Chip plants that still run 200 mm wafers keep lots waiting between process steps, often on open trolleys. There the wafers gather dust, and people lose time searching. They need a wafer carrier stocker: a closed, ventilated store that takes a cassette from an operator, puts it away by itself, and hands it back on call.

The cassettes are open, hold 25 wafers, follow SEMI E1, and have only an H-bar underneath. They measure 232 × 212 × 203 mm. Operators load and unload at two hand ports, side by side in the front. Carts and tools nearby use seats with three coupling pins to SEMI E57, so the ports must too. Later lots may be heavier.

The stocker runs day and night in a cleanroom at 20 to 24 °C. Nobody's hand may meet a moving part. A power cut must not drop a lot, and an earthquake must not throw stored lots off their places. A fitter must be able to work inside.

This is mid-priced capital equipment. Cost matters, but a spoilt lot costs more than a dearer part. Processes and suppliers are open.

| Need | Target or limit |
|---|---|
| Volume | 30 a year |
| Stored lots | at least 50 |
| Length × depth × height, doors shut | 3750 × 2200 × 3200 mm |
| Mass, empty | 2000 kg |
| Rate | 180 moves an hour |
| Heaviest lot | 15 kg |
| Air at the wafers | ISO 5 |
| Port seat height | 900 ±10 mm (SEMI E15.1) |
| Fitter with tools, standing inside | 130 kg |
| Operator terminal at the front right | 3 kg |
| Supplies | 380 V three-phase, 16 A; air at 6 bar |

## Design

**What a lot must become before a machine can hold it**

The cassette has an H-bar, but the ports need E57 pins. A fork could lift the bare cassette off flat shelves, but then nothing would correct a placing error, and it wouldn't sit on the ports' pins. So each cassette gets a pallet with three radial grooves, milled from dissipative polypropylene, 244 mm wide. The grooves centre it on three 12 mm pins wherever it is set down. The shelves and ports use the outer pin places. The fork uses pins at 0.8 of those distances, so it can rise inside the others. A flat aluminium bail over the pallet is the operator's handle, and its front leg bars the cassette's mouth. The lot is now 266.5 mm high above its seat.

**Fifty lots in the floor space**

A cell takes 305 mm of length. One tier needs the lot, 15 mm for the fork to enter low, and 70 mm for the arm under the fork. At 360 mm pitch that leaves 360 − 266.5 − 15 − 70 = 8.5 mm.

I start the tiers at 900 mm and get five, up to 2340 mm. A tier at 540 mm would bring the lift table's underside to 202 mm, and the carriage top is at 258 mm. The 300 mm still allowed in height is less than a tier.

One rack would be simplest. The crane and the end walls take about 900 mm beyond the columns, so the full 3750 mm gives nine columns: 45 lots, too few. Two racks face each other across an aisle instead. The rear one holds 8 × 5, the front one 20 above the ports and cabinets. That makes 60 in an enclosure of 3340 × 1850 × 2900 mm.

**Reaching both racks without grease over wafers**

The crane has to travel, lift, turn and reach 700 mm. A telescopic fork would need several stages to fold into the aisle, with greased slides right above the lot below. I choose a folding arm with two 290 mm links. Toothed belts at 2:1 and 1:2 keep the fork straight. The belts run under covers, and the elbow and wrist turn on ball bearings. Folded, the arm holds the lot over the turn axis. The fork clears the shelf's notch by 4 mm at its sides.

The turn and reach drives are bought hollow reducers. Cables pass up the turn axis, and posts stop the turn at 91° each way.

A ball screw could lift at the required rate, but it would be a long greased screw beside open wafers. A 50 mm steel-cord belt runs dry, with its return inside the mast. The 2 kW motor gives 6.4 N·m × 10 × 0.95 / 0.0573 m ≈ 1060 N. Table, drives and arm weigh about 40 kg by my estimate; with a 20 kg lot the lift holds 60 × 9.81 ≈ 590 N.

The mast is a 120 × 200 mm aluminium box with 10 mm walls. Stopping at 2 m/s² puts 120 N at the top fork position, 2.1 m above its root, which bends it about 0.4 mm. A 100 × 100 × 5 mm box would bend 1.9 mm.

The lift's motor brake can't hold the table without the belt, and a fitter may be under it. So the lift has a prop, a 22 mm steel pin that is parked in the mast's side. The fitter sends the table up before he opens the access door. The mast's back faces that door, so he needn't pass under the table. He unscrews the pin and pushes it through the mast from behind, beside the belt. Its tip then lies 1 mm under the table's saddle, 2 m above the floor. The loaded table bends it with 590 × 43.5 / 1045 mm³ = 25 MPa. A fall of 1 mm would make that about ten times as much, 250 MPa, if nothing else gave, and cold-drawn 11SMnPb30 yields only at about 375 MPa. After the door has been open, the lift first passes the prop's height at a creep, and halts if it meets the pin.

Travel is by rack and pinion on two size 25 rails. Their pads are milled after the base is welded, because welding would spoil them. The front rail lies against a ledge, and the rear one is set parallel to it.

**Hands at the ports**

Each opening is 254 × 320 mm. Two steel guides funnel the pallet in with 1.5 mm a side. They rise 80 mm above the seat. The highest a lot can pass the opening is 75.5 mm, so it can't come in over them. The crane lifts 90 mm at a port to clear them, and 30 mm at a shelf.

Behind each opening an aluminium shutter drops. A 16 mm air cylinder at 3 bar pushes with 201 mm² × 0.3 MPa = 60 N, or 70 N with the blade's weight, and the edge is hollow rubber. The arm unfolds only while both shutters are shut and locked. Folded, it stays about 590 mm behind the front. With a shutter open, a broken light curtain halts the crane. On a power cut the shutter's air is dumped and a check valve holds the blade where it is. Both travel and lift motors have spring brakes.

**Clean air from the roof down**

Twelve bought fan filter units blow down through about 2.14 m² of openings. At an estimated 2700 m³/h that is 2700 / 3600 / 2.14 = 0.35 m/s. The air leaves through slots in the floor. Of the closed cabinets behind the low front doors, the two electrical ones draw aisle air and blow their heat downward.

**A frame and skin for thirty a year**

Thirty machines don't pay for press tools or moulds. Aluminium profile would bolt together quickly, but its grooves collect dust and are hard to wipe. I use S235 tube, sawn, drilled, TIG welded and powder coated: 50 mm tube round the base and roof, mostly 30 mm for the walls. Base, four walls and roof are separate weldments, screwed together with M6.

Most panels are laser-cut, folded trays of 1.21 mm steel. Five tall ones are 3.04 mm aluminium. They are screwed from inside so that no heads show, and their slots and 1 mm gaps absorb welding scatter. The shelves are folded 4.76 mm aluminium, two cells each, hung on posts and carried in the middle by a welded comb.

The arm's links, the fork and the lift table are milled from 6061, and the arm's posts are turned from stainless steel. I buy the motors, reducers, guides, belts, energy chains, cylinders, sensors and switchgear.

The floor plates lie on 40 × 40 × 3 mm bearers that span 1047 mm. With 1500 N at mid-span, 1500 × 1047 / 4 / 5100 mm³ = 77 MPa, a third of S235's yield.

**Order of assembly**

The base comes first, then rails, rack and carriage. The mast is built on the bench and bolted on, followed by the arm. The walls arrive already dressed with shelves, ports, doors and cabinets. Two lots, with which the cells are taught later, go in while the machine is still open. Then come the roof frame, panels, controls and services. Tread covers for the cable deck go in through the left end before it is closed. Ceiling pans and filter units go on last.

**Check against the brief**

- **Volume:** met; no piece needs its own press tool or mould, though the mast's flat cover tube may need an extrusion die.
- **Stored lots:** met, 60.
- **Size:** met without the terminal. With the terminal arm swung out to its worst place each way, it is about 3435 mm long and 2135 mm deep. A terminal that then stands more than 65 mm past the arm's end would exceed the depth, and the swing would have to be stopped earlier. Height is 2900 mm.
- **Mass:** to be weighed. I estimate 1500 kg by module without the floor, and nearer 1670 kg with everything.
- **Rate:** to be tested. The longest travel takes 2 × √(2.135 / 2) = 2.1 s. Two such runs and two transfers of about 3.5 s make 11 s, and two shutter strokes 2 s. 20 s are allowed, which leaves 7 s for the operator, as the arm waits while a shutter is open.
- **Day and night:** not shown; the life of belts, guides and moving cables is to be calculated for 1.6 million moves a year.
- **15 kg lot:** met for lift force, with 20 kg assumed. The arm's sag and placing accuracy are to be tested. The bail isn't shown to carry 15 kg: without help from its legs, it sees 147 × 262 / 4 / 45 mm³ = 214 MPa. Its thickness is to be worked out.
- **ISO 5:** to be tested by particle count.
- **Port seat:** met, 900 mm on levelling feet, with E57 pins.
- **Fitter:** met at the bearers for 1500 N against 1275 N; the slotted plates, the cable deck and the lift's prop are to be load-tested.
- **Terminal:** met for its weight, missed for its cable, which the model doesn't have. Its plugs, its way from the control cabinet and its slack at the arm's pivot are to be worked out when the terminal is chosen. 30 N at 285 mm from the wall is 8.6 N·m, or about 120 N on the bracket's upper screw, whose preload is about 3300 N.
- **Supplies:** motors, fans and controls add up to about 5.5 kW. I estimate 13 A on the 16 A supply, to be measured. Air comes in at 6 bar and is regulated to 3.
- **Hands and power cut:** provided for as above, but not yet enough for hands; interlocks and brakes are to be tested. A hand at 1.6 m/s covers 590 mm in 0.37 s, while the crane needs 0.6 s to brake from 2 m/s, so it must run slower while a shutter is open. A closing blade can still meet a hand: the curtain must stop it too, and may have to stand further out.
- **Earthquake:** to be tested. Stoppers catch a pallet after about 4 mm toward the aisle. It has 5 mm sideways and about 14 mm toward the wall.
- **Cost:** not costed.

Some weak spots remain. The filters cover under half the ceiling, so the air between them falls more slowly, and their sizes aren't the common ceiling ones. If the particle count fails, more filter area is needed. Open cassettes can't be purged with gas. The ports are too narrow for 300 mm pods. The 8.5 mm over each lot depends on careful teaching, and the arm's sag must still be set against it. The lift's brake is on the motor, so it can't hold the table if the belt breaks.

That last one I can't accept for a fitter under the table, so he sets the prop before working there. It holds the table at one height only. If the lift fails at another, nobody may go under the table until it has been brought there. How a dead lift gets there isn't in the model yet: a hoist or more prop holes must be added.

design.py (build123d, millimetres) builds the pieces and their assembly, and ends with product, the parts list, where each made piece names the folder of its shop programs. Its other words: bodies: what moves as one, the first standing still; joins: how the copies of a body hold; joints: a tree, each at 0 in the pose drawn; stops: copies that meet at the end of a range; couples: gears, screws, belts and cables; order: each copy with the way it comes from, and how far; show: about six seconds of the product at work; carries: the load of its use; yearly: how many are made in a year; spec: the ratings, loads, sizes and flows of such a product; turn: leaves its place by turning; drives: what moves each axis; tools: tool points with their payload; harnesses: wires and cables with their ends, holds and runs, cut to length. Part 1 of 8:

FILE: design.py
"""Wafer carrier stocker: two racks, a stacker crane and two hand ports in a ventilated enclosure."""

from math import acos, asin, atan2, cos, degrees, hypot, pi, radians, sin, sqrt, tan

from build123d import *


X, Y, Z = Vector(1, 0, 0), Vector(0, 1, 0), Vector(0, 0, 1)
CUT = Mode.SUBTRACT
ON_BASE = (Align.CENTER, Align.CENTER, Align.MIN)
ORIGIN = [(0, 0, 0)]

# ---- Enclosure: x from the middle, y from the front face, z from the floor
LENGTH, DEPTH, HEIGHT = 3340, 1850, 2900
FLOOR_GAP = 60
CORNER = 50
BAR = 30
LONG_SPAN, END_SPAN = LENGTH - 2 * CORNER, DEPTH - 2 * CORNER
AISLE_Y = DEPTH / 2

# Tube sections: width in the wall's face, depth, wall
BAR_TUBE, SLIM_TUBE, MULLION_TUBE = (BAR, BAR, 2), (20, BAR, 2), (BAR, 20, 2)
CORNER_TUBE, RING_TUBE, SQUARE_TUBE, BASE_TUBE = (CORNER, BAR, 3), (BAR, CORNER, 3), (CORNER, CORNER, 3), (CORNER, CORNER, 5)
RACK_TUBE, RAIL_TUBE, PORT_TUBE = (40, 40, 3), (80, 80, 4), (80, 80, 4)

# Sheet and plate
PANEL_T, PAN_T, DOOR_T, COVER_T, SHELF_T, NEST_T, CAP_T, PLATE_T, WINDOW_T = 1.21, 1.52, 1.9, 3.04, 4.76, 9.53, 12.7, 20, 3
CLEAR = {3: 3.4, 4: 4.5, 5: 5.5, 6: 6.6, 8: 9, 10: 11}
PITCH = {3: 0.5, 4: 0.7, 5: 0.8, 6: 1, 8: 1.25, 10: 1.5, 12: 1.75}
TAP_DRILL = {3: 2.5, 4: 3.3, 5: 4.2, 6: 5, 8: 6.8, 10: 8.5, 12: 10.2}
COUNTERBORE = {5: (10, 6), 6: (11, 7), 8: (15, 10)}  # for ISO 4762 heads: diameter and depth
RELIEF = {5: (3.7, 1.6), 10: (7.7, 3), 24: (21.7, 3)}  # thread undercuts: diameter and width
LEAD, SLIP, BEARING_FIT, DRILL_POINT = 0.5, 0.03, 0.01, 0.36

# Fields between the frame members, from and to
SKIRT, FASCIA = (FLOOR_GAP + CORNER, 340), (2730, HEIGHT - CORNER)
WALL = (SKIRT[1] + BAR, FASCIA[0] - BAR)
FIELD = (WALL[0] + BAR, WALL[1] - BAR)
ROW_PITCH = 660
ROWS = [(FIELD[0] + k * ROW_PITCH, min(FIELD[0] + (k + 1) * ROW_PITCH - BAR, FIELD[1])) for k in range(4)]
STRIP_SPLIT = 1650
STRIP_ROWS = [(FIELD[0], STRIP_SPLIT), (STRIP_SPLIT + BAR, FIELD[1])]


def both(*places):
    return sorted({side * place for place in places for side in (-1, 1)})


def bays(posts, span, width=BAR):
    edges = [-span / 2, *(post + side * width / 2 for post in posts for side in (-1, 1)), span / 2]
    return list(zip(edges[::2], edges[1::2]))


def size(span):
    return span[1] - span[0]


def middle(span):
    return (span[0] + span[1]) / 2


def about(width, centre=0):
    return centre - width / 2, centre + width / 2


def spaced(count, pitch, centre=0):
    return [centre + (k - (count - 1) / 2) * pitch for k in range(count)]


def grid(xs, ys, zs):
    return [(x, y, z) for x in xs for y in ys for z in zs]


def circle(diameter, count, z, start=45, x=0, y=0):
    turns = [radians(start + 360 * k / count) for k in range(count)]
    return [(x + diameter / 2 * cos(a), y + diameter / 2 * sin(a), z) for a in turns]


def contour(z, *steps, bore=False):
    """The (radius, z) corners of a shaft or bore that starts at z, from (diameter, end) steps; each edge has a lead-in."""
    way, points = -1 if bore else 1, []
    for k, (diameter, end) in enumerate(steps):
        drops = [way * (diameter - steps[n][0]) / 2 if 0 <= n < len(steps) else LEAD for n in (k - 1, k + 1)]
        r, (first, last) = diameter / 2, (max(0, min(LEAD, drop)) for drop in drops)
        points += [(r - way * first, z), (r, z + first), (r, end - last), (r - way * last, end)]
        z = end
    return list(dict.fromkeys((round(r, 4), round(z, 4)) for r, z in points))


def tip_diameter(teeth):
    """Of an HTD 5M pulley."""
    return teeth * ARM_PITCH / pi - 2 * ARM_CORD


PORT_POST_X, STRIP_POST_X, DOOR_POST_X = 305, 707, 985
FRONT_POSTS = both(PORT_POST_X, STRIP_POST_X, DOOR_POST_X)
END_POSTS = both(65, 477.5)
QUARTER_POSTS = spaced(3, (LONG_SPAN + BAR) / 4)
ACCESS_POSTS, REAR_POSTS = both(365), spaced(2, (LONG_SPAN + BAR) / 3)
SKIRT_STUDS, SKIRT_STUD_SETBACK = spaced(7, 447), 6
FRONT_BAYS, END_BAYS, QUARTER_BAYS = bays(FRONT_POSTS, LONG_SPAN), bays(END_POSTS, END_SPAN), bays(QUARTER_POSTS, LONG_SPAN)
ACCESS_BAYS, HALF_BAYS, SKIRT_BAYS = bays(ACCESS_POSTS, END_SPAN), bays([0], END_SPAN), bays(SKIRT_STUDS, LONG_SPAN, SLIM_TUBE[0])
REAR_BAYS, REAR_FASCIA_BAYS = bays(REAR_POSTS, LONG_SPAN), bays([0], LONG_SPAN)
PORT_BAY, MID_BAY, STRIP_BAY, SIDE_BAY = FRONT_BAYS[3:]

# Feet and frame screws
LONG_FEET, FOOT_THREAD = both(130, 630, 1150, 1625), 12
CROSS_BEAMS, REAR_FEET = spaced(2, (LONG_SPAN + CORNER) / 3), both(REAR_POSTS[1], LONG_FEET[-1])
LONG_TIES, END_TIES, CORNER_TIES = both(400, 860), both(680), [1100, 2200]

# Panels
PANEL_RECESS, FLUSH_RECESS, PANEL_BACK = 8, 1, BAR - 0.5
PANEL_SIDE_GAP, PANEL_END_GAP, PANEL_SLOT = 1, 1, 7.5  # room at the bends for the welded frame's scatter
PANEL_SCREW_Y, PANEL_SCREW_HEAD, PANEL_SCREW_INSET, LOW_PANEL_INSET = 21, 7.6, 110, 25


def staggered(zs):
    """The heights of a tray's screws on its left and on its right edge. No two share an axis, so that it can't swivel."""
    if size(zs) < size(ROWS[0]):
        return [zs[1] - LOW_PANEL_INSET], [zs[0] + LOW_PANEL_INSET]
    return [zs[0] + PANEL_SCREW_INSET, zs[1] - PANEL_SCREW_INSET], [middle(zs)]


PANEL_SCREWS = [[z for row in ROWS for z in staggered(row)[edge]] for edge in (0, 1)]

# Ports
PORT_DATUM, PORT_PITCH, PORT_WIDTH = 900, 305, 254
PORTS = spaced(2, PORT_PITCH)
PORT_OPENING, PORT_FIELD = (920, 1240), (920, 1570)
HEADER = (PORT_FIELD[1] + BAR, ROWS[1][1])
SURROUND_WIDTH, SURROUND = 626, (PORT_FIELD[0] - BAR, PORT_OPENING[1])
SURROUND_SCREWS = grid(both(PORT_PITCH / 2), [0], [PORT_FIELD[0] - BAR / 2])
PORT_COVER_WIDTH, PORT_COVER = 312, (PORT_OPENING[1], HEADER[0] - 2)
PORT_COVER_X, PORT_COVER_HEIGHTS = (SURROUND_WIDTH - PORT_COVER_WIDTH) / 2, spaced(3, 105, 1435)
PORT_COVER_SCREWS = grid(both(PORT_POST_X - PORT_COVER_X), [0], PORT_COVER_HEIGHTS) + [(0, 0, PORT_FIELD[1] + BAR / 2)]
CURTAIN_WIDTH, CURTAIN_DEPTH, CURTAIN_SEAT, CURTAIN = 24, 26, 17.5, (895, 1283)
CURTAIN_SCREWS = about(270, middle(CURTAIN))
CURTAIN_OFFSET = (PORT_WIDTH + CURTAIN_WIDTH) / 2
FINGER_SCREWS = grid(spaced(3, PORT_POST_X), [-COVER_T], CURTAIN_SCREWS)  # they hold the surround to the posts beside each curtain's screws
# Shut, a blade stands with its soft edge on the threshold and laps the lintel; no gap round it is over 3.5 wide
SHUTTER_WIDTH, SHUTTER_TOP, SHUTTER_Y, SHUTTER_STROKE, SHUTTER_LIP, SHUTTER_BEND = 267, 1578, 35, size(PORT_OPENING), 26, 4
EDGE_LENGTH, EDGE_Y, EDGE_HEIGHT, EDGE_GRIP, EDGE_WALL = PORT_WIDTH - 4, (-2, 10), 30, 10, 1.5
LINTEL_DEPTH, THRESHOLD_BAR = SHUTTER_Y - 3.5, (16, 6)
GUIDE, GUIDE_DEPTH, GUIDE_PLAY, GUIDE_SIDE_PLAY = (912, 1560), 15, 0.3, 1.5
GUIDE_SCREWS = about(455, middle(GUIDE))
CYLINDER_Y, CYLINDER_Z, CYLINDER_SCREWS, BARREL_D, REED_SIDE, ROD_END = 52, 1632, both(22), 18, 6, 12
CYLINDER_PORTS, CYLINDER_SWITCHES = grid([26], [0], [10, SHUTTER_STROKE + 50]), grid([11], [0], [33, SHUTTER_STROKE + 20])
GROOVE_FLOOR, GROOVE_Y = (PORT_PITCH - SHUTTER_WIDTH) / 2 - GUIDE_SIDE_PLAY, about(COVER_T + 2 * GUIDE_PLAY, SHUTTER_Y + COVER_T / 2 - BAR)
NEST_SCREWS, NEST_BACK, NEST_WIDTH = [(-110, -130, 0), (0, -165, 0), (110, -130, 0)], -178, PORT_PITCH - 9
CURTAIN_LEAD_X, CURTAIN_LEAD_Z, DROP_Y, SILL_HOLE, LEAD_HOLE = CURTAIN_OFFSET - 6.5, 905, -80, 7.5, 5.5  # the curtains' leads pass the sill and drop through the nest
NEST_SENSOR, NEST_READER, NEST_GRIDS = (90, DROP_Y, 0), (-90, DROP_Y, 0), grid(both(138), [75], [0])
GRID_STUD, GRID_PIN, GRID_PIN_Y, GRID_PLAY = (8, 19), (4, 6), 20, 0.1  # diameters and lengths; the pin aims the bar within 0.3 degrees

# Buttons, lamps and the terminal arm
BUTTON_X, BUTTONS_Z, BUTTON_HOLE, BUTTON_DEPTH = 417, spaced(6, 63.5, 1408), 16, 20
LAMPS_X, LAMP_Z = spaced(4, 32, 600), 1362
LEGEND_PLATE, LEGEND_Z = (160, 100), 1285
STOP_X, STOP_Z, STOP_HOLE, STOP_DEPTH = 1540, 1131, 22.3, 40
BRACKET_X, BRACKET, BRACKET_SCREWS = (LENGTH - CORNER) / 2, (1195, 1295), grid([10], [0], [1210, 1280])
PIVOT_X, PIVOT_Y, PIVOT_D, PIVOT_THREAD, PIVOT_HEAD, PIVOT_FLATS = 1548, -70, 12, 10, 45, (27, 8)
TERMINAL_ARM, TERMINAL_REACH, TERMINAL_WIDTH, TERMINAL_ANGLE, TERMINAL_KNOB_X = (1213, 1257), 215, 30, 12, 50
WAVE_WASHER_FITTED = 2.2  # DIN 137 B12, which is 1.2 thick and stands 2.5 high when free
TERMINAL_SWING, TERMINAL_FORK, TERMINAL_THROAT = [-6, 186], (TERMINAL_ARM[0], TERMINAL_ARM[1] + WAVE_WASHER_FITTED), PIVOT_Y + 22
TERMINAL_SLANT = [(TERMINAL_REACH - 65, 0), (TERMINAL_REACH - 25, size(TERMINAL_ARM) - 10), (TERMINAL_REACH, size(TERMINAL_ARM) - 10)]
TERMINAL_HOLES, TERMINAL_FILLET, BRACKET_FOOT, KNOB_DEPTH = grid([TERMINAL_REACH - 12, TERMINAL_REACH - 80], [0], [0]), 8, 12, 16

# Doors
DOOR_GAP, DOOR_DEPTH, SILL_TOP = 2, 12, FIELD[0] + SLIM_TUBE[0]
HINGE_AXIS_Y, HINGE_HEIGHT = -5, 46
LATCH_INSET, LATCH_CUTOUT, LATCH_RIM, LOCK_Z = 55, (30, 92), 3, -28
CAM_ROOT, CAM_REACH, CAM_WIDTH, CAM_T, CAM_RAMP, CAM_RISE = 25, 50, 36, 4, 15, 6
REBATE, REBATE_Y, STIFFENER_INSET = 19, (DOOR_DEPTH + 1, DOOR_DEPTH + 1 + SHELF_T), 110
SEAL_WIDTH, SEAL_HEIGHT, SEAL_INSET = 12, 15, 6  # the rebate squeezes the foam on the back of a shut leaf by 26%
# width of the opening, its height from and to, heights of the hinges, height of the latch
SIDE_DOOR = ((size(SIDE_BAY) - BAR) / 2, (SILL_TOP, ROWS[0][1]), [670, 900], 705)
PORT_DOOR = ((size(PORT_BAY) - BAR) / 2, (SILL_TOP, PORT_FIELD[0] - BAR), [525, 755], 640)
ACCESS_DOOR = (size(ACCESS_BAYS[1]), (FIELD[0], ROWS[2][1]), [620, 1375, 2130], 1100)
INTERLOCK_SCREWS, INTERLOCK, INTERLOCK_X, INTERLOCK_DEPTH, INTERLOCK_SEAT, INTERLOCK_CABLE_Z = [1230, 1290], (1216, 1400), (-12, 70), 36, 13, 1170
ACTUATOR_X, ACTUATOR_Z, TONGUE, AISLE_STOP_Z = (40, 60), about(88, middle(INTERLOCK_SCREWS)), (3, 25, 30), 1372

# Roof: fan filter units as (middle, size of the lid)
FAN_PITCH = 555
FAN_COLUMNS = [(-1488, 250), *((x, 350) for x in spaced(5, FAN_PITCH, 125))]
FAN_ROWS = [(232, 350), (1268, 1050)]
FAN_FLANGE, FAN_SCREW_INSET, FAN_OUTLET_INSET, FAN_SEAT = 20, 9, 28, FASCIA[0] + PAN_T
FAN_HEIGHT, FILTER_HEIGHT, IMPELLER_Z = HEIGHT - FAN_SEAT, 50, 72
PAN_SPLITS = [-LONG_SPAN / 2, *(x - FAN_PITCH / 2 for x, _ in FAN_COLUMNS[1:]), LONG_SPAN / 2]
PAN_GAP, PAN_UPSTAND = 0.5, 166
FAN_SOCKETS, FAN_SOCKET_Z, FAN_FEED = both(60), 62, (1480, 130)

# Racks; a cell's origin is the carrier's axis at the pins' feet, with y toward the aisle
# A tier holds a lot of 266.5 and over it the forearm, which hangs 70 under a fork that enters 15 low; 8.5 stay free
CELL_PITCH, TIER_PITCH, REACH = PORT_PITCH, 360, 700
COLUMNS, RACK_POSTS = spaced(8, CELL_PITCH), spaced(9, CELL_PITCH)
TIERS = [PORT_DATUM + k * TIER_PITCH for k in range(5)]
CELL_Y = AISLE_Y - REACH
SHELF_WIDTH, SHELF_BACK, SHELF_FRONT, SHELF_BEND = 2 * CELL_PITCH - 5, BAR + RACK_TUBE[1] - CELL_Y, 105, 6
SHELF_UPSTAND, SHELF_CHEEK, POST_HOLE_X, SHELF_SCREW_Z, SHELF_SLOT = 48, (55, 28), 11.5, 36, 10
SHELF_CELLS, SHELF_SCREWS = spaced(2, CELL_PITCH), both(CELL_PITCH - POST_HOLE_X)
COMB_SPINE, COMB_TIP, COMB_DEPTHS = (SHELF_BACK - 34, SHELF_BACK - 4), 95, (40, 12)
STOPPER_X, STOPPER_Y, STOPPER_HEIGHT = (104, 136), 122, 20
NOTCH = [(104, SHELF_FRONT + 45), (104, 45), (20, -108), (-20, -108), (-104, 45), (-104, SHELF_FRONT + 45)]
REAR_SHELVES = [(column, tier) for column in range(0, 8, 2) for tier in range(5)]  # by the first of their two cells
FRONT_SHELVES = [(column, tier) for column, tier in REAR_SHELVES if tier >= (3 if 2 <= column <= 5 else 2)]
REAR_STORED = [(0, 1)]
SHORT_POST_FOOT, PORT_RACK_FOOT = 1480, ROWS[1][1]
BRACE_BAR, BRACE_X, BRACE_Z = (40, 5), (RACK_POSTS[-3], RACK_POSTS[-1]), (FIELD[0] + 50, FIELD[1] - 50)
# Kinematic coupling to SEMI E57: primary pins on shelves and nests, secondary pins on the fork
PIN_D, PIN_HEIGHT, PIN_RADIUS, PIN_THREAD, PIN_STUD = 12, 13, 15, 5, 7
PIN_CROWN, PIN_SOCKET = 1.65, (2.5, 3)
PRIMARY_PINS = [(-115, 80, 0), (115, 80, 0), (0, -120, 0)]
SECONDARY_PINS = [(0.8 * x, 0.8 * y, 0) for x, y, _ in PRIMARY_PINS]
GROOVE_APEX = PIN_RADIUS * sqrt(2) - PIN_D / 2 - 0.04
PALLET_WIDTH, PALLET_Y, PALLET_Z, PALLET_R, PALLET_GROOVE = 244, (-135, 135), (2, 24), 6, 170
RIDGE_Y, RIDGE_HEIGHT, RIDGE_R, RIDGE_LEAD, CASSETTE_PLAY = (0, 44), 5, 4, 1.5, 0.5
# In an earthquake, the pallet's nose meets the shelf's two stoppers, and its bail the flanks of a notch in the shelf's back, before it has left its pins
QUAKE_PLAY, PALLET_SHOULDER, BAIL_NOTCH_Z = 5, 113, 20
BAIL_BAR, BAIL_R, BAIL_LEGS, BAIL_FEET, BAIL_TOP, BAIL_SCREWS = (30, 3), 9, (-156.5, 105.5), (-116, PALLET_Y[1]), 265, grid([0], [-126, 125], [PALLET_Z[1]])
NEST_FRONT = 130
# Two guides funnel a pallet in and stop its shoulders over the pins, at any height at which the lot passes the opening
NEST_GUIDE_T, NEST_GUIDE_HEIGHT, NEST_GUIDE_PLAY, NEST_GUIDE_RELIEF = 2.28, 80, 1.5, 20
NEST_GUIDE_X, NEST_GUIDE_Y, NEST_STOP_X = PALLET_WIDTH / 2 + NEST_GUIDE_PLAY, (-140, PALLET_SHOULDER + NEST_GUIDE_PLAY), 108
NEST_FLARE, NEST_FLARE_ANGLE, NEST_GUIDE_FOOT, NEST_GUIDE_SCREWS = 30, 15, (-62, 42), grid([138], [-48, 28], [0])
TAG_THREAD, TAG_STUD, TAG_HEAD, TAG_RECESS = 6, 12, 4, (18, 4.5)
TAG_SEAT = (*NEST_READER[:2], PALLET_Z[0] + TAG_RECESS[1])
CARRIER_DECK, CASSETTE_INSIDE, H_BAR, SLOT_FIRST, SLOT_PITCH, SLOT_WIDTH = PALLET_Z[1], 188, (10, 6), 25.4, 6.35, 1.8

# Cabinets: x and z from the middle of the back, y from the face that carries the devices toward the doors
CABINET_DEPTH, CABINET_LIP, SEAM_GAP, CABINET_VENTS = 228, 28, 0.2, (spaced(25, 20), (195, 275))
PLATE_DEPTH, PLATE_HEIGHT, PLATE_GAP, PLATE_SCREWS, MOUNTING_T = 22, 590, 0.3, both(240), 2.28
EXHAUST_X, EXHAUST_Y, EXHAUST_SIDE, EXHAUST_HEIGHT, EXHAUST_BORE = {"power cabinet": 8, "control cabinet": 10}, 70, 92, 25, 86
EXHAUST_LEAD, RESISTOR_LEAD = EXHAUST_SIDE / 2 - 7, (0, 14, -75)
SIDE_CABINET, AIR_CABINET = (size(SIDE_BAY) - 6, size(ROWS[0])), (size(PORT_BAY), 406)
AIR_CABINET_Z, CABINET_SCREWS, CABINET_BACK, EARTH_STUD = 596, both(170), BAR + CABINET_DEPTH, (-270, 0, -260)
DRIVES_X, DRIVE_Z, DRIVE_HOLES, DRIVE_HEIGHT = both(70, 200), 150, both(85), 150
DIN_LENGTH, DIN_SCREWS, LOWER_RAIL, UPPER_RAIL = 540, both(260), -150, 150
DUCT_Z, DUCT_SCREWS, DUCT_PITCH, DUCT_WIDTH, DUCT_DEPTH, DUCT_BEAD = -10, both(200), 20, 40, 60, (0.6, 2)
VALVES_AT, REGULATOR_AT, AIR_PLATE, AIR_HOLES = (0, 0, -130), (-190, 0, -62), (about(60), (0, 4), about(72)), [(-22, 0, -29), (22, 0, 29)]
VALVE_X, VALVE_Y, VALVE_Z, VALVE_PORTS, REGULATOR_X, REGULATOR_Y = AIR_PLATE[0][1], 14, 22, both(10), 20, 32
VALVE_INLET, VALVE_LEAD = (-20, VALVE_Y, VALVE_Z), (-14, 50, 0)
DUMP_AT, DUMP_LEAD, DUMP_DROP = (-100, 0, REGULATOR_AT[2]), (0, 80, -12), (-70, 140)
ENTRY_Y, SIDE_ENTRY_Y, AIR_ENTRY, GROMMET_HOLE = 160, 188, (-260, REGULATOR_Y), 14
STANDOFF_HOLE, STANDOFF_LENGTH, STUD_HOLE = 4.2, 8, 4.95


def clamps(count, pitch, z, y=30, x=0):
    """A row of terminals as (kind, poles, pitch, place, way out): on top, underneath, or at z = 0 in front."""
    return "ferrule", count, pitch, (x, y, z), (Z * z).normalized() if z else Y


def header(count, x, y, z, pitch=3.81, out=None):
    return f"pluggable {pitch} {count}", count, pitch, (x, y, z), out or (Z * z).normalized()


def jack(x, y, z):
    return "RJ45", 1, 13, (x, y, z), (Z * z).normalized() if z else Y


# Rail devices: width, height, depth
DEVICES = {
    "End stop": (10, 45, 36), "Terminal block": (104, 60, 48), "Buffer module": (64, 124, 102), "Main breaker": (72, 86, 75), "Fan breaker": (36, 86, 75),
    "Contactor": (45, 80, 100), "Power supply": (63, 124, 120), "Safety relay": (68, 100, 118), "Controller": (220, 100, 90), "Computer": (180, 140, 80),
}
TERMINALS = {
    "Terminal block": {"top": clamps(16, 6.2, 30, 20), "bottom": clamps(16, 6.2, -30, 20), "front": clamps(16, 6.2, 0, 48)},
    "Buffer module": {"supply": clamps(2, 8, 62, 56)},
    "Main breaker": {"in": clamps(4, 18, -43), "out": clamps(4, 18, 43, 22), "tap": clamps(4, 18, 43, 42)},
    "Fan breaker": {"in": clamps(2, 18, 43, 42), "out": clamps(2, 18, -43)},
    "Contactor": {"in": clamps(3, 12, 40), "out": clamps(3, 12, -40), "coil": clamps(4, 9, -40, 58)},
    "Power supply": {
        "computer": clamps(2, 8, 62), "buffer": clamps(2, 8, 62, 56), "in": clamps(3, 8, -62, 16),
        **{name: clamps(2, 8, -62, y) for name, y in (("drives", 36), ("ports", 56), ("fan", 76))},
    },
    "Safety relay": {
        "drives": header(12, 0, 25, -50), "ports": header(8, 15, 55, -50), "bus": jack(0, 35, 50),
        "stop": header(4, 24, 118, 10, out=Y), "door": header(12, -9.5, 118, 10, out=Y), "dump": header(5, 22, 118, -14, out=Y),
    },
    "Controller": {"ports": header(4, 80, 30, -50), "safety": jack(-70, 35, 50), "drives": jack(70, 90, 0), "computer": jack(60, 35, 50)},
    "Computer": {"supply": header(2, 0, 30, -70), "host": jack(40, 80, 0), "controller": jack(-40, 35, 70)},
    "Servo drive": {
        "motor": ("M23 8", 8, 23, (18, ENTRY_Y, -DRIVE_HEIGHT / 2 - 12), -Z),  # 630 V; its shell takes the cable's screen, and a screened chamber the encoder's pair
        "resistor": clamps(2, 7.62, -DRIVE_HEIGHT / 2, 105, -20), "earth": clamps(1, 7.62, -DRIVE_HEIGHT / 2, 35),
        **{f"sensor {k}": header(3, x, ENTRY_Y, -DRIVE_HEIGHT / 2) for k, x in enumerate((-13, -29))},
        **{f"mains {k}": clamps(3, 7.62, -DRIVE_HEIGHT / 2, 35, x) for k, x in enumerate(both(20))},
        **{f"control {k}": header(4, x, 70, -DRIVE_HEIGHT / 2) for k, x in enumerate(both(20))},
        **{f"bus {k}": jack(x, ENTRY_Y, DRIVE_HEIGHT / 2) for k, x in enumerate(both(20))},
    },
}
POWER_RAILS = {LOWER_RAIL: {"X1": "Terminal block", "Q1": "Main breaker", "Q2": "Fan breaker", "K1": "Contactor", "K2": "Contactor", "X2": "Terminal block"}}
CONTROL_RAILS = {
    LOWER_RAIL: {"X3": "Terminal block", "T1": "Power supply", "X4": "Terminal block", "X5": "Terminal block", "C1": "Buffer module"},
    UPPER_RAIL: {"A1": "Safety relay", "A2": "Controller", "A3": "Computer"},
}
AXES, AXIS_SENSORS = dict(zip(("reach", "turn", "lift", "travel"), DRIVES_X)), {"travel": 2, "lift": 2, "turn": 1, "reach": 2}
UNDER_RAIL, OVER_RAIL, OVER_DUCT, BUS_Z, DROP = (-245, -275), -55, 30, 288, 100  # heights at which wires cross over; straight length under a cabinet

# Cables and hoses: kind and diameter
MAINS, SUPPLY, LINK_CABLE, PORT_CABLE = ("5x4 cable", 12.6), ("3x1.5 cable", 8), ("12x0.75 cable", 10), ("12x0.25 screened twisted-pair cable", 8.2)
NETWORK, SAFETY_CABLE, EARTH, AIR_MAIN, AIR_HOSE = ("Cat6 patch cable", 5.5), ("4x0.25 cable", 4.8), ("6 mm2", 4.8), ("PU hose 8x6", 8), ("PU hose 6x4", 6)
SENSOR_CABLE, LOCK_CABLE, DUMP_CABLE, LEAD_D = ("3x0.25 robot cable", 4), ("12x0.25 cable", 7), ("5x1 cable", 8), 3.2
# One-cable feedback: the encoder's two cores are a twisted pair of 110 ohm under a screen of its own
LARGE_SERVO, SMALL_SERVO = ("8x1 screened hybrid servo chain cable with screened DSL pair", 11), ("6x0.5 screened hybrid servo robot cable with screened DSL pair", 7)
SERVO_CABLES = {"travel": (LARGE_SERVO, 4.7), "lift": (LARGE_SERVO, 5.9), "turn": (SMALL_SERVO, 1.4), "reach": (SMALL_SERVO, 2.5)}  # with the motor's amps
LOOM_D, RISER_LOOM_D, SLACK, WIDE_BEND, FAN_LOOP, FAN_AMPS = 16, 22, 0.3, 75, 60, 0.25
PLUG_LENGTHS = {"solder": 1, "ferrule": 5, "pluggable": 10, "ring": 11, "JST": 12, "RJ45": 22, "M12": 46, "M17": 52, "M23": 64}


def bundle(*axes):
    """Across the motor and sensor cables of these axes."""
    ds = sorted([SERVO_CABLES[axis][0][1] for axis in axes] + [SENSOR_CABLE[1]] * sum(AXIS_SENSORS[axis] for axis in axes))
    return ds[0] if len(ds) == 1 else max(sum(ds[-2:]), round(1.2 * hypot(*ds), 1))


# Port board, seen from its parts: for each plug its place and the nets of its pins
BOARD, BOARD_T, BOARD_Z, BOARD_SCREWS = (260, 130), 1.6, 45, grid(spaced(3, 122), both(57), [0])
SIDES, FED = {"L": -1, "R": 1}, ["+24VF", "0V"]
BOARD_PLUGS = {
    "link": (-42, -52, ["+24V", "0V", "RS485A", "RS485B", *(f"{kind}{k}{hand}" for kind in ("OSSD", "LOCK") for hand in SIDES for k in (1, 2))]),
    "valves": (20, -52, [net for hand in SIDES for net in (FED[0], f"VALVE{hand}")]),
    "lamps": (85, -52, [net for k in range(4) for net in (FED[0], f"LAMP{k + 1}")]),
}
PORT_LEADS = {}  # x of each lead's hole in the air cabinet's top
for (hand, side), port in zip(SIDES.items(), PORTS):
    leads = {
        "grid receiver": (side * 7, [f"GRID{hand}"]), "curtain receiver": (port - side * CURTAIN_LEAD_X, [f"OSSD1{hand}", f"OSSD2{hand}"]),
        "seating sensor": (port + NEST_SENSOR[0], [f"SEAT{hand}"]), "reader": (port + NEST_READER[0], ["RS485A", "RS485B"]),
        "grid sender": (side * 254, []), "curtain sender": (side * 264, []),
    }
    for (name, (x, nets)), at in zip(sorted(leads.items(), key=lambda lead: abs(lead[1][0])), spaced(6, 18, 60)):
        PORT_LEADS[f"{name} {hand}"], BOARD_PLUGS[f"{name} {hand}"] = x, (side * at, 52, FED + nets)
    BOARD_PLUGS[f"buttons {hand}"] = (side * 107, 10, [net for k in range(1, 7) for net in (FED[0], f"KEY{k}{hand}", f"LED{k}{hand}")])
    BOARD_PLUGS[f"open switch {hand}"] = (side * 118, -20, [FED[0], f"OPEN{hand}"])
    BOARD_PLUGS[f"shut switch {hand}"] = (side * 116, -36, [*FED, f"LOCK1{hand}", f"LOCK2{hand}", f"SHUT{hand}"])
BOARD_REFS = {name: f"J{k + 1}" for k, name in enumerate(BOARD_PLUGS)}

# Cable entry strips: for each hole its place along the strip and its diameter
ENTRIES = {
    "Power entry": {"frame earth": (-245, EARTH[1]), "crane earth": (-231, EARTH[1]), "supply": (-216, SUPPLY[1]), "mains": (-154, MAINS[1]), "link": (102, LINK_CABLE[1]),
                    "bus": (278, NETWORK[1]), **{axis: (x + 18, bundle(axis)) for axis, x in AXES.items()}},
    "Control entry": {"supply": (-228, SUPPLY[1]), "dump": (-184, DUMP_CABLE[1]), "link": (-33, LINK_CABLE[1]), "bus": (-2, NETWORK[1]), "ports": (70, PORT_CABLE[1]), "host": (168, NETWORK[1])},
    "Top entry": {"door": (-265, LOCK_CABLE[1]), "stop": (middle(SIDE_BAY) - STOP_X, SAFETY_CABLE[1]), "fans": (middle(SIDE_BAY) - FAN_FEED[0], SUPPLY[1])},
    "Port entry": {name: (-x, LEAD_D) for name, x in PORT_LEADS.items()},
    "Side entry": {**{f"hose {k}": (VALVES_AT[2] + z, AIR_HOSE[1]) for k, z in enumerate(VALVE_PORTS)},
                   **{name.removesuffix(" R"): (BOARD_Z + BOARD_PLUGS[name][1], d) for name, d in (("lamps", 5), ("shut switch R", LEAD_D), ("open switch R", LEAD_D), ("buttons R", 7.4))}},
}

# Cable ways in the frame: decks under the cabinets with a lane for each cable, and bars behind the front wall as x and foot
DECK_LENGTH, DECK_Y, DECK_TOP, DECK_EARTH = (LONG_SPAN + 24) / 3, (38, 440), SKIRT[0] + PAN_T, (80, 62, 0)
DECK_TIES = spaced(8, DECK_LENGTH / 8)
LANES = dict(zip(("dump", "mains", "supply", "link", "bus", "ports", "air", "host"), spaced(8, 30, 195))) | {"crane": 400}
# Two bearers lie under the part of each deck that a foot reaches; between the cabinets, tread covers bridge the lanes from the front beam to the first bearer
DECK_BEARERS, TREAD_X, TREAD_Y, TREAD_HEIGHT, TREAD_FOOT = [330, DECK_Y[1] - BAR / 2], (320, 1000), (44, 316), 34, 29
TREAD_SCREWS = about(size(TREAD_X) - 160, middle(TREAD_X))
LACING_BAR, LACING_LENGTH, LOOM_X, LOOM_TIES = (50, 5), 1340, 372, spaced(3, 120, 970)
LACING_BARS = [(-LOOM_X, WALL[0] + 5), (LOOM_X, WALL[0] + 5), (FAN_FEED[0], WALL[1] - 5 - LACING_LENGTH)]
SERVICES = {name: (y - AISLE_Y, PANEL_RECESS, middle(SKIRT)) for name, y in (("air", 270), ("host", 320))}
MAIN_SWITCH_AT, MAIN_SWITCH, MAIN_SWITCH_SCREWS, MAINS_TIE_Z = (400 - AISLE_Y, FLUSH_RECESS, 900), (110, 240, 90), [(-45, -105, 0), (45, 105, 0)], 560
INLET_AT, HANDLE_AT = grid([0], both(55), [0])
MAINS_GLAND = (0, -MAIN_SWITCH[1] / 2 - 25, FLUSH_RECESS - BAR - LACING_BAR[1] - MAINS[1] / 2)
INLET_HOLE, COLLAR_HEIGHT, JACK_HOLE, BULKHEAD_THREAD = 66, 6, 20, 14
JACK_DEPTH, BULKHEAD_DEPTH, SERVICE_BEND = 32, 28, 200

# Floor: welded on its bearers, it bears a fitter of 1.5 kN; its slots, which run from bearer to bearer, let out the fans' 2700 m3/h at 3 to 4 Pa over the room
FLOOR_BAYS, FLOOR_Y, WELD_GAP = bays(CROSS_BEAMS, LONG_SPAN, CORNER), (DECK_Y[1], DEPTH - CORNER), 0.1  # in the welding jig, floor plates and rebates space the tubes round them
FLOOR_Z, FLOOR_LIP = SKIRT[0] - BASE_TUBE[2] - COVER_T, 42
HATCH, HATCH_GAP, HATCH_R = (about(size(FLOOR_BAYS[1]) - 50), about(300, AISLE_Y)), 1, 5
BEARERS = [*HATCH[1], 1440]
FLOOR_SLOT, AISLE_SLOTS = (10, 200), grid(spaced(21, 42), [AISLE_Y], [0])
FLOOR_SLOTS = grid(spaced(16, 42), [630], [0]) + grid(spaced(21, 42), about(370, BEARERS[-1]), [0])
ANCHORS, ANCHOR_REACH, ANCHOR_ANGLE, ANCHOR_WIDTH, ANCHOR_SHIM, TOOL_HOLE = both(380), 50, (90, 10), 80, 3, 36

# Crane: x and y from the turn axis, z from the floor
CRANE_X, OVERTRAVEL = PORTS[1], 15
TRAVEL_END = COLUMNS[-1] + OVERTRAVEL
BEAM_Y, BEAM_LENGTH, PAD_WIDTH, PAD_T, LEDGE = 205, LENGTH - 2 * BAR - 4, 70, 12, 3
PAD_X, PAD_TOP = (-1260, 1630), SKIRT[0] + RAIL_TUBE[0] + PAD_T
# Profile rail guides: rail width and height, block width, length and top, hole pitch across and along, thread
GUIDE_25, GUIDE_20 = (23, 22, 48, 84, 36, 35, 35, 6), (20, 17.5, 44, 77.5, 30, 32, 36, 5)
TRACK_Y, TRACK_X, RAIL_COUNTERBORE = 220, (-1210, 1590), 8
RAIL_PITCH = 60  # of the holes in both sizes of rail
TRACK_SCREWS = spaced(47, RAIL_PITCH)
PAD_LEDGE_Y, CARRIAGE_LEDGE_Y = BEAM_Y - TRACK_Y - GUIDE_25[0] / 2, -TRACK_Y - GUIDE_25[2] / 2
TRAVEL_BLOCKS = [-60, 440]
CARRIAGE_X, CARRIAGE_WIDTH, CARRIAGE_Z, CARRIAGE_R = (-110, 490), 520, PAD_TOP + GUIDE_25[4], 12
CARRIAGE_TOP, CARRIAGE_COUNTERBORE, CARRIAGE_WINDOW = CARRIAGE_Z + PLATE_T, 7, ((-50, 300), (-30, 140), 30)
CARRIAGE_EYES, CARRIAGE_TIES, CARRIAGE_EARTHS = grid([-85], both(130), [0]), [(-85, -60, 0), (250, -60, 0), (340, 130, 0)], [(40, -95, 0), (110, -55, 0)]
PINION_X, PINION_Y, PINION_Z, PINION_D = 180, -140, PAD_TOP + 1, 64
PINION_GUARD_SCREWS = grid(about(30, PINION_X), [PINION_Y + 56], [0])
GEAR_RACK_LENGTH, GEAR_RACK_Y, GEAR_RACK_SCREWS = 2300, -183, spaced(9, 275)
REDUCER_PILOT, REDUCER_HOLES, REDUCER_FLANGE, REDUCER_SHAFT = 60, both(33), 10, 20
MOTOR_SIDE, TRAVEL_MOTOR_LENGTH, LIFT_MOTOR_LENGTH = 100, 160, 180
# Keys to DIN 6885: width, height, length, depth in the shaft
REDUCER_KEY, LIFT_KEY, ARM_KEY = (6, 6, 26, 3.5), (8, 7, 40, 4), (5, 5, 12, 3)
BUFFER_LENGTH, BUFFER_Y, BUFFER_Z, STOP_T, STOP_WIDTH = 25, 186, CARRIAGE_Z + 10, 25, 30
TRAVEL_STOPS = [CARRIAGE_X[0] - TRAVEL_END - BUFFER_LENGTH, CARRIAGE_X[1] + TRAVEL_END + BUFFER_LENGTH]
MAST_X, MAST_WIDTH, MAST_WALL, MAST = (400, 520), 200, 10, (CARRIAGE_TOP + PLATE_T, TIERS[-1] + 240)
MAST_FOOT_X, MAST_FOOT_WIDTH, MAST_DRAIN = (370, 550), 280, 20
MAST_SCREWS, MAST_DOWELS, CAP_SCREWS = grid([390, 530], both(122), [0]), [(382, -75, 0), (538, 75, 0)], grid([460], both(95), [0])
DOWEL_D, DOWEL_SEAT, DOWEL_LENGTH, SLING_HOLE, SLING_Z = 8, 7.97, 24, 25, MAST[1] - 220
LIFT_RAIL_X, LIFT_RAIL_Y, LIFT_RAIL = MAST_X[0] + 1.5, 70, (540, TIERS[-1] + 40)
LIFT_RAIL_SCREWS = spaced(31, RAIL_PITCH)
LIFT_RAIL_SEAT = (LIFT_RAIL_Y - GUIDE_20[0] / 2, LIFT_RAIL_Y + GUIDE_20[0] / 2 + 1)
RAIL_SEAT_Z, RAIL_SEAT_R = about(size(LIFT_RAIL) + 16, middle(LIFT_RAIL)), 6
LIFT_TEETH, LIFT_PITCH, LIFT_PULLEY_D, LIFT_PULLEY_WIDTH = 36, 10, 112.8, 54
LIFT_BELT_WIDTH, LIFT_BELT_T = 50, 2.5
# AT10 teeth: height, width at the tip and at the root; play in a groove
LIFT_TOOTH, TOOTH_PLAY = (2.5, 5, 7.3), 0.4
PULLEY_X, PULLEY_Z, IDLER_Z, TENSION_Y, TENSION_TRAVEL = 438.5, 380, MAST[1] - 80, 60, 16
BELT_FACE, PULLEY_FACES = PULLEY_X - LIFT_PULLEY_D / 2 - LIFT_BELT_T, about(LIFT_PULLEY_WIDTH)
MAST_WINDOWS, MAST_WINDOW_WIDTH, MAST_WINDOW_R = [about(136, PULLEY_Z), (IDLER_Z - 68, MAST[1] + 20)], 66, 8
PULLEY_GUARD, IDLER_GUARD, GUARD_WIDTH, GUARD_SCREW_Y = (MAST[0] + 10, 468), (IDLER_Z - 72, MAST[1]), 80, 52
SHROUD_X, SHROUD_Y, SHROUD_SCREWS = (347, 424), 118, grid([415], [MAST_WIDTH / 2], spaced(3, 840))
COVER_PILLAR, GUARD_SCREW_Z = 52, [440, IDLER_Z]
# The cover is a flat tube, which bows 0.8 in a brake stop, or 1.6 on a sudden one; the saddle passes 4.7 behind it, and the table 8 before it
MAST_COVER_WIDTH, MAST_COVER_DEPTH, MAST_COVER_WALL, MAST_COVER = 160, 14, 1.5, (410, MAST[1])
MAST_COVER_X = about(MAST_COVER_DEPTH, MAST_X[0] - PANEL_T - COVER_PILLAR - MAST_COVER_DEPTH / 2)
LIFT_SHAFT_D, LIFT_JOURNAL_D, LIFT_SOCKET, SPACER_HOLE, FLANGE_BEARING_HOLES = 25, 20, (54, MAST_WIDTH / 2 - 6), 36, both(45)
INSERT_D, INSERT_WIDTH, SET_SCREW_Z, SET_SCREW_WAYS = 34, 33, 28.5, [X.rotate(Axis.Z, angle) for angle in both(60)]
PICK_LIFT, PORT_LIFT = STOPPER_HEIGHT + 10, NEST_GUIDE_HEIGHT + 10
FORK_Z, FORK_TRAVEL = PORT_DATUM + PICK_LIFT, (860, TIERS[-1] + PICK_LIFT + OVERTRAVEL)
LIFT_STOP_SCREWS, LIFT_STOP_SIDE, LIFT_STOP_T, LIFT_BUFFER_X, LIFT_STOP_Y = both(14), 50, 30, 365, 66
# Each end of travel and lift has a cam, which two switches read. It begins more than a braking distance before the buffer, where the speed must have begun to fall;
# its far edge, between the last cell and the buffer, is the final limit and the reference for the encoder
SWITCH_THREAD, SWITCH_REACH, SENSOR_TAIL, DOG_FLATS, DOG_THREAD, DOG_STUD = 12, 44, 16, 14, 5, 9
TRAVEL_SWITCHES = grid([200, 260], [184], [0])
TRAVEL_CAM, LIFT_CAM, LIMIT_MARGIN = (700, 15, 10), (300, 12, 2.28), 8
TRAVEL_CAMS = [Pos(x + end, y, 0) for (x, y, _), end in zip(TRAVEL_SWITCHES, both(TRAVEL_END - LIMIT_MARGIN - TRAVEL_CAM[0] / 2))]
# Energy chains: bend radius, link pitch, outer and inner section as width and height, lengths of the fixed and the moving run
TRAVEL_CHAIN, LIFT_CHAIN = (125, 50, (64, 44), (50, 32), 1250, 500), (100, 30, (50, 30), (38, 21), 1470, 60)
CHAIN_END, CHAIN_COMB, TIE_POST, LONG_TIE_POST, LUG_T = 40, 22, 50, 170, 1.5
TROUGH_Y, TROUGH_WIDTH, TROUGH_X, TROUGH_SCREW_Y, TROUGH_T = -340, 116, (-800, 1100), 39, COVER_T
TOW_X, TOW_SCREWS = -100, grid([-95, -20], [-CARRIAGE_WIDTH / 2], [PLATE_T / 2])
LIFT_CHAIN_Y, RISER_Y, BRACKET_TIE_Y, RISER = -215, -115, -130, (440, 2100)
RISER_SCREWS, RISER_TIES = grid([MAST_X[1]], [-70], spaced(3, 780, middle(RISER))), spaced(7, 263, 1280)

# Lift table and arm: z from the fork's top
LINK, FOLD = 290, 15
SHOULDER_Y = -2 * LINK * sin(radians(FOLD))
REACH_ANGLE = FOLD + degrees(asin((REACH + SHOULDER_Y) / (2 * LINK)))
FORK_T, FOREARM, UPPER_ARM = 8, (-70, -15), (-133, -75)
SHOULDER_R, ELBOW_R, LINK_WALL, FOREARM_FLOOR, UPPER_ARM_FLOOR = 60, 45, 9, FOREARM[0] + 9, UPPER_ARM[0] + 12
ROTARY_HEIGHT, ROTARY_SIDE, ROTARY_FLANGE, ROTARY_HOLES = 55, 150, 12, both(62)
ROTARY_CIRCLE, ROTARY_BORE, ROTARY_PILOT, ROTARY_MOTOR_X, SPIGOT = 85, 45, 55, 125, 3
TURN_SOCKET, REACH_SOCKET = (ROTARY_MOTOR_X + 46, 0, -135), (ROTARY_MOTOR_X, 58, -125)
TURRET = (UPPER_ARM[0] - ROTARY_HEIGHT - PLATE_T, UPPER_ARM[0] - ROTARY_HEIGHT)
TABLE, TABLE_WIDTH, TABLE_DECK = (TURRET[0] - ROTARY_HEIGHT - 60, TURRET[0] - ROTARY_HEIGHT), 170, 30
SADDLE_X, SADDLE, SADDLE_WIDTH = (LIFT_RAIL_X - GUIDE_20[4] - PLATE_T, LIFT_RAIL_X - GUIDE_20[4]), (TABLE[0] - 8, -15), 220
# The lift's prop is parked in the mast's side; when set, it passes through the mast from behind, between belt and rail, and its tip lies under the saddle
PROP_D, PROP_THREAD, PROP_THREADED, PROP_FLATS, PROP_HEAD = 22, 24, 12, 30, 15
PROP_Y, PROP_Z, PROP_LENGTH = 42, 2000, MAST_X[1] - SADDLE_X[0] - 1.5
TABLE_X, TABLE_SEAT, LIFT_BLOCKS = (-TABLE_WIDTH / 2, SADDLE_X[0] + LEDGE), (TABLE[0], TABLE[1] + 0.5), [-215, -60]
TABLE_YOKE_X, TABLE_THROAT, TABLE_R = 250, (MAST_COVER_X[0] - 8, MAST_COVER_WIDTH / 2 + 6), 10  # two ears reach round the mast's cover
TABLE_SCREWS, BRACKET_HOLES = grid([0], both(98), [TABLE[0] + 12, TABLE[1] - 12]), grid([273, 303], [-SADDLE_WIDTH / 2], [middle(TABLE)])
TABLE_POCKET, TABLE_TIE, TURRET_TIE = (TABLE_X[0] + 12, 200), (220, -52, TABLE[0]), (62, -50, TURRET[1])
TURRET_WIDTH, TURRET_EARTH, TURN_OVERRUN = ROTARY_SIDE + 6, (60, 8, TURRET[1]), 1
TURN = 90  # to either rack from the rest, in which the fork points along the aisle and the cables are laid
# Past either end of the turn, an edge of the turret plate meets a post, so that the cables can't be wound up and the elbow stays off the mast's cover
TURN_STOP_D, TURN_STOP_Y, TURN_STOP_FLATS, TURN_STOP_THREAD, TURN_STOP_STUD, TURN_STOP_HEAD = 20, 70, 22, 10, 18, 10
TURN_STOP_X = (TURRET_WIDTH + TURN_STOP_D) / 2 / cos(radians(TURN_OVERRUN)) + TURN_STOP_Y * tan(radians(TURN_OVERRUN))
TURN_STOPS = grid([TURN_STOP_X], both(TURN_STOP_Y), [TABLE[1]])
# On the turret, a switch sees a dog under the folded arm, and a light beam slants up into the cell that the fork faces
HOME_DOG, HOME_GAP, HOME_REACH, CELL_SENSOR, CELL_TILT, CELL_REACH = (115, 12, UPPER_ARM[0]), 2.5, 12, (-105, -212, -170), 30, 22
SENSOR_TAB, SENSOR_TIE, SENSOR_SCREWS = 30, (-TURRET_WIDTH / 2, -116, -177), grid([-TURRET_WIDTH / 2], [-185, -135], [middle(TURRET)])
FORK_PAIR, TURRET_PAIR = grid([0], [40, 56], [TURRET[1] + 4])  # the plugs at which the sensors' wires part from the crane's
FORK_SENSOR_TAIL = 10
WIRE_CHANNEL = (SHOULDER_Y + 15, -40)  # in the turret plate, from the shoulder post's foot out under the reach reducer
CHANNEL_TIE, ELBOW_TIE = grid(both(4), [WIRE_CHANNEL[1] - 25], [TURRET[1]]), grid([LINK - 50], both(4), [UPPER_ARM[0]])  # a cable tie goes through each pair of holes
CLAMP_Z, CLAMP_SIZE, CLAMP_T = -135, (80, 140), 15
CLAMP_SCREWS, CLAMP_GROOVES = grid([0], both(32), spaced(2, 80, CLAMP_Z)), spaced(14, LIFT_PITCH, CLAMP_Z)
LIFT_SWITCHES = grid([0], [(MAST_WALL - MAST_WIDTH) / 2], spaced(2, 40, middle(LIFT_BLOCKS)))
LIFT_CAMS = [Location(Plane((MAST_X[0], y + 1, z + end), x_dir=Z, z_dir=-X))
             for (_, y, z), end in zip(LIFT_SWITCHES, about(size(FORK_TRAVEL) - 2 * LIMIT_MARGIN - LIFT_CAM[0], middle(FORK_TRAVEL)))]
# HTD 5M belts: pitch, width, thickness of the back, height of the cords over the pulley; width and depth of a tooth and a groove
ARM_PITCH, ARM_BELT_WIDTH, ARM_BELT_T, ARM_CORD, ARM_TOOTH, ARM_GROOVE = 5, 15, 1.6, 0.57, (3, 2.06), (3.3, 2.16)
SHOULDER_TEETH, ELBOW_HUB_TEETH, ELBOW_TEETH, WRIST_TEETH = 60, 30, 20, 40
# Each eccentric is drawn at mid throw; each way it takes up 3.5 of the upper arm's belt, and 2.2 or more of the forearm's
ROLLER_D, ROLLER_THROW, ROLLER_HEIGHT, UPPER_ROLLER, FORE_ROLLER = 30, 5, 32, (160, 0.1), (160, 4.8)
ROLLER_BORE, ROLLER_COLLAR, ROLLER_FACES, WIRE_BYPASS = 18, 22, (8, 25), -22
PILLAR_D, PILLAR_GAP, UPPER_PILLAR, FORE_PILLAR = 10, 8, (68, 0), (45, -5)
POST_FLANGE_T, POST_RECESS, POST_CIRCLE, POST_COLLAR, POST_END, POST_THREAD, WIRE_WAY = 9, 2, 42, 28, 16, 12, 6
POST_THREAD_LENGTH, COVER_THREAD, FORK_THREAD, SIDE_THREAD, DECK_THREAD, TABLE_THREAD, CAP_THREAD = 7.5, 7, 10, 12, 16, 26, 15
THIN_BEARING, IDLER_BEARING = (25, 37, 7), (20, 42, 12)  # 6805 and 6004
ELBOW_HUB, WRIST_HUB, WRIST_BEARING_TOP = (UPPER_ARM_FLOOR + 8.5, FOREARM[0]), (FOREARM_FLOOR + 8.5, -FORK_T), -27
UPPER_TEETH, FORE_TEETH = ((low, low + ARM_BELT_WIDTH + 1) for low, _ in (ELBOW_HUB, WRIST_HUB))

SHOULDER_FOOT, ELBOW_FOOT, WRIST_FOOT = TURRET[1] - SPIGOT - POST_FLANGE_T - 0.5, UPPER_ARM_FLOOR - POST_RECESS, FOREARM_FLOOR - POST_RECESS
SHOULDER_RIM, ELBOW_RIM, RIM_T, HUB_FLANGE_T, ELBOW_SPIGOT, WRIST_SPIGOT = 100, 36, 1.5, 8, 44, 42
ELBOW_WAIST, WRIST_WAIST, HUB_CIRCLE, FORK_CIRCLE, WASHER_T, FORK_MARGIN, FORK_EYE = 42, 58, 58, 49, DOOR_T, 8, 10

# Turned pieces
LIFT_SHAFT = contour(-MAST_WIDTH / 2 - INSERT_WIDTH - 1, (LIFT_JOURNAL_D - BEARING_FIT, 0.5 - MAST_WIDTH / 2), (LIFT_SHAFT_D - SLIP, PULLEY_FACES[1]), (42, LIFT_SOCKET[1]))
LIFT_SHAFT_BORE = [(REDUCER_SHAFT / 2, LIFT_SOCKET[0]), *contour(LIFT_SOCKET[0], (REDUCER_SHAFT, LIFT_SOCKET[1]), bore=True)[2:]]
LIFT_PULLEY, LIFT_PULLEY_BORE = contour(PULLEY_FACES[0], (LIFT_PULLEY_D, PULLEY_FACES[1])), contour(PULLEY_FACES[0], (LIFT_SHAFT_D, PULLEY_FACES[1]), bore=True)
PULLEY_SPACER, PULLEY_SPACER_BORE = contour(-MAST_WIDTH / 2, (32, PULLEY_FACES[0])), 26
IDLER_ENDS, AXLE_ENDS, CIRCLIP = about(LIFT_PULLEY_WIDTH + 6), about(MAST_WIDTH - 2 * MAST_WALL - 0.5), (19, PULLEY_FACES[0] - 1.3, PULLEY_FACES[0])
IDLER = contour(IDLER_ENDS[0], (119, PULLEY_FACES[0]), (LIFT_PULLEY_D - 2 * LIFT_TOOTH[0], PULLEY_FACES[1]), (119, IDLER_ENDS[1]))
IDLER_AXLE = contour(AXLE_ENDS[0], (19.5, CIRCLIP[1] - 3), (IDLER_BEARING[0] + BEARING_FIT, PULLEY_FACES[1]), (25, PULLEY_FACES[1] + 8), (19.5, AXLE_ENDS[1]))
AXLE_THREAD, DOG_HEIGHT = 17, 2
TURN_STOP = contour(TURN_STOP_HEAD - LEAD, (TURN_STOP_D, TURRET[1] - TABLE[1] - 4))
PIVOT_SHOULDER = TERMINAL_FORK[0] - BRACKET[1] + 1
TERMINAL_PIVOT = contour(2 - size(BRACKET), (PIVOT_THREAD, PIVOT_SHOULDER), (PIVOT_D - 0.05, 0), (30, PIVOT_HEAD))


def bearing_bore(bearing, zs, rings):
    """rings: the outer faces of two ball bearings, each pressed in against a shoulder."""
    _, seat, width = bearing
    return contour(zs[0], (seat - BEARING_FIT, rings[0] + width), (seat - 3, rings[1] - width), (seat - BEARING_FIT, zs[1]), bore=True)


def post_contour(foot, collar, *seats):
    """Each seat ends just under what it carries, so that the nut clamps the stack."""
    return contour(foot, (ROTARY_PILOT - SLIP, foot + POST_FLANGE_T), (POST_COLLAR, collar), *((d, top - 0.3) for d, top in seats), (POST_THREAD, seats[-1][1] + 9))


def wire_bore(post, top_d, top_length):
    (_, foot), (_, top), wide = post[0], post[-1], WIRE_WAY / 2 + 1
    return [(wide, foot), (wide, top - top_length), (top_d / 2, top - top_length + DRILL_POINT * (wide - top_d / 2)), (top_d / 2, top)]


SHOULDER_POST = post_contour(SHOULDER_FOOT, UPPER_TEETH[0] - RIM_T, (POST_END - SLIP, UPPER_TEETH[1]))
ELBOW_POST = post_contour(ELBOW_FOOT, ELBOW_HUB[0], (THIN_BEARING[0] + BEARING_FIT, ELBOW_HUB[1]), (POST_END - SLIP, FORE_TEETH[1]))
WRIST_POST = post_contour(WRIST_FOOT, WRIST_HUB[0], (THIN_BEARING[0] + BEARING_FIT, WRIST_BEARING_TOP))
SHOULDER_POST_BORE, ELBOW_POST_BORE, WRIST_POST_BORE = wire_bore(SHOULDER_POST, WIRE_WAY, 45), wire_bore(ELBOW_POST, WIRE_WAY, 45), wire_bore(WRIST_POST, 5, 12)
SHOULDER_PULLEY = contour(UPPER_TEETH[0] - RIM_T, (SHOULDER_RIM, UPPER_TEETH[0]), (tip_diameter(SHOULDER_TEETH), UPPER_TEETH[1]))
ELBOW_PULLEY = contour(ELBOW_HUB[1], (POST_COLLAR, FORE_TEETH[0] - RIM_T), (ELBOW_RIM, FORE_TEETH[0]), (tip_diameter(ELBOW_TEETH), FORE_TEETH[1]))
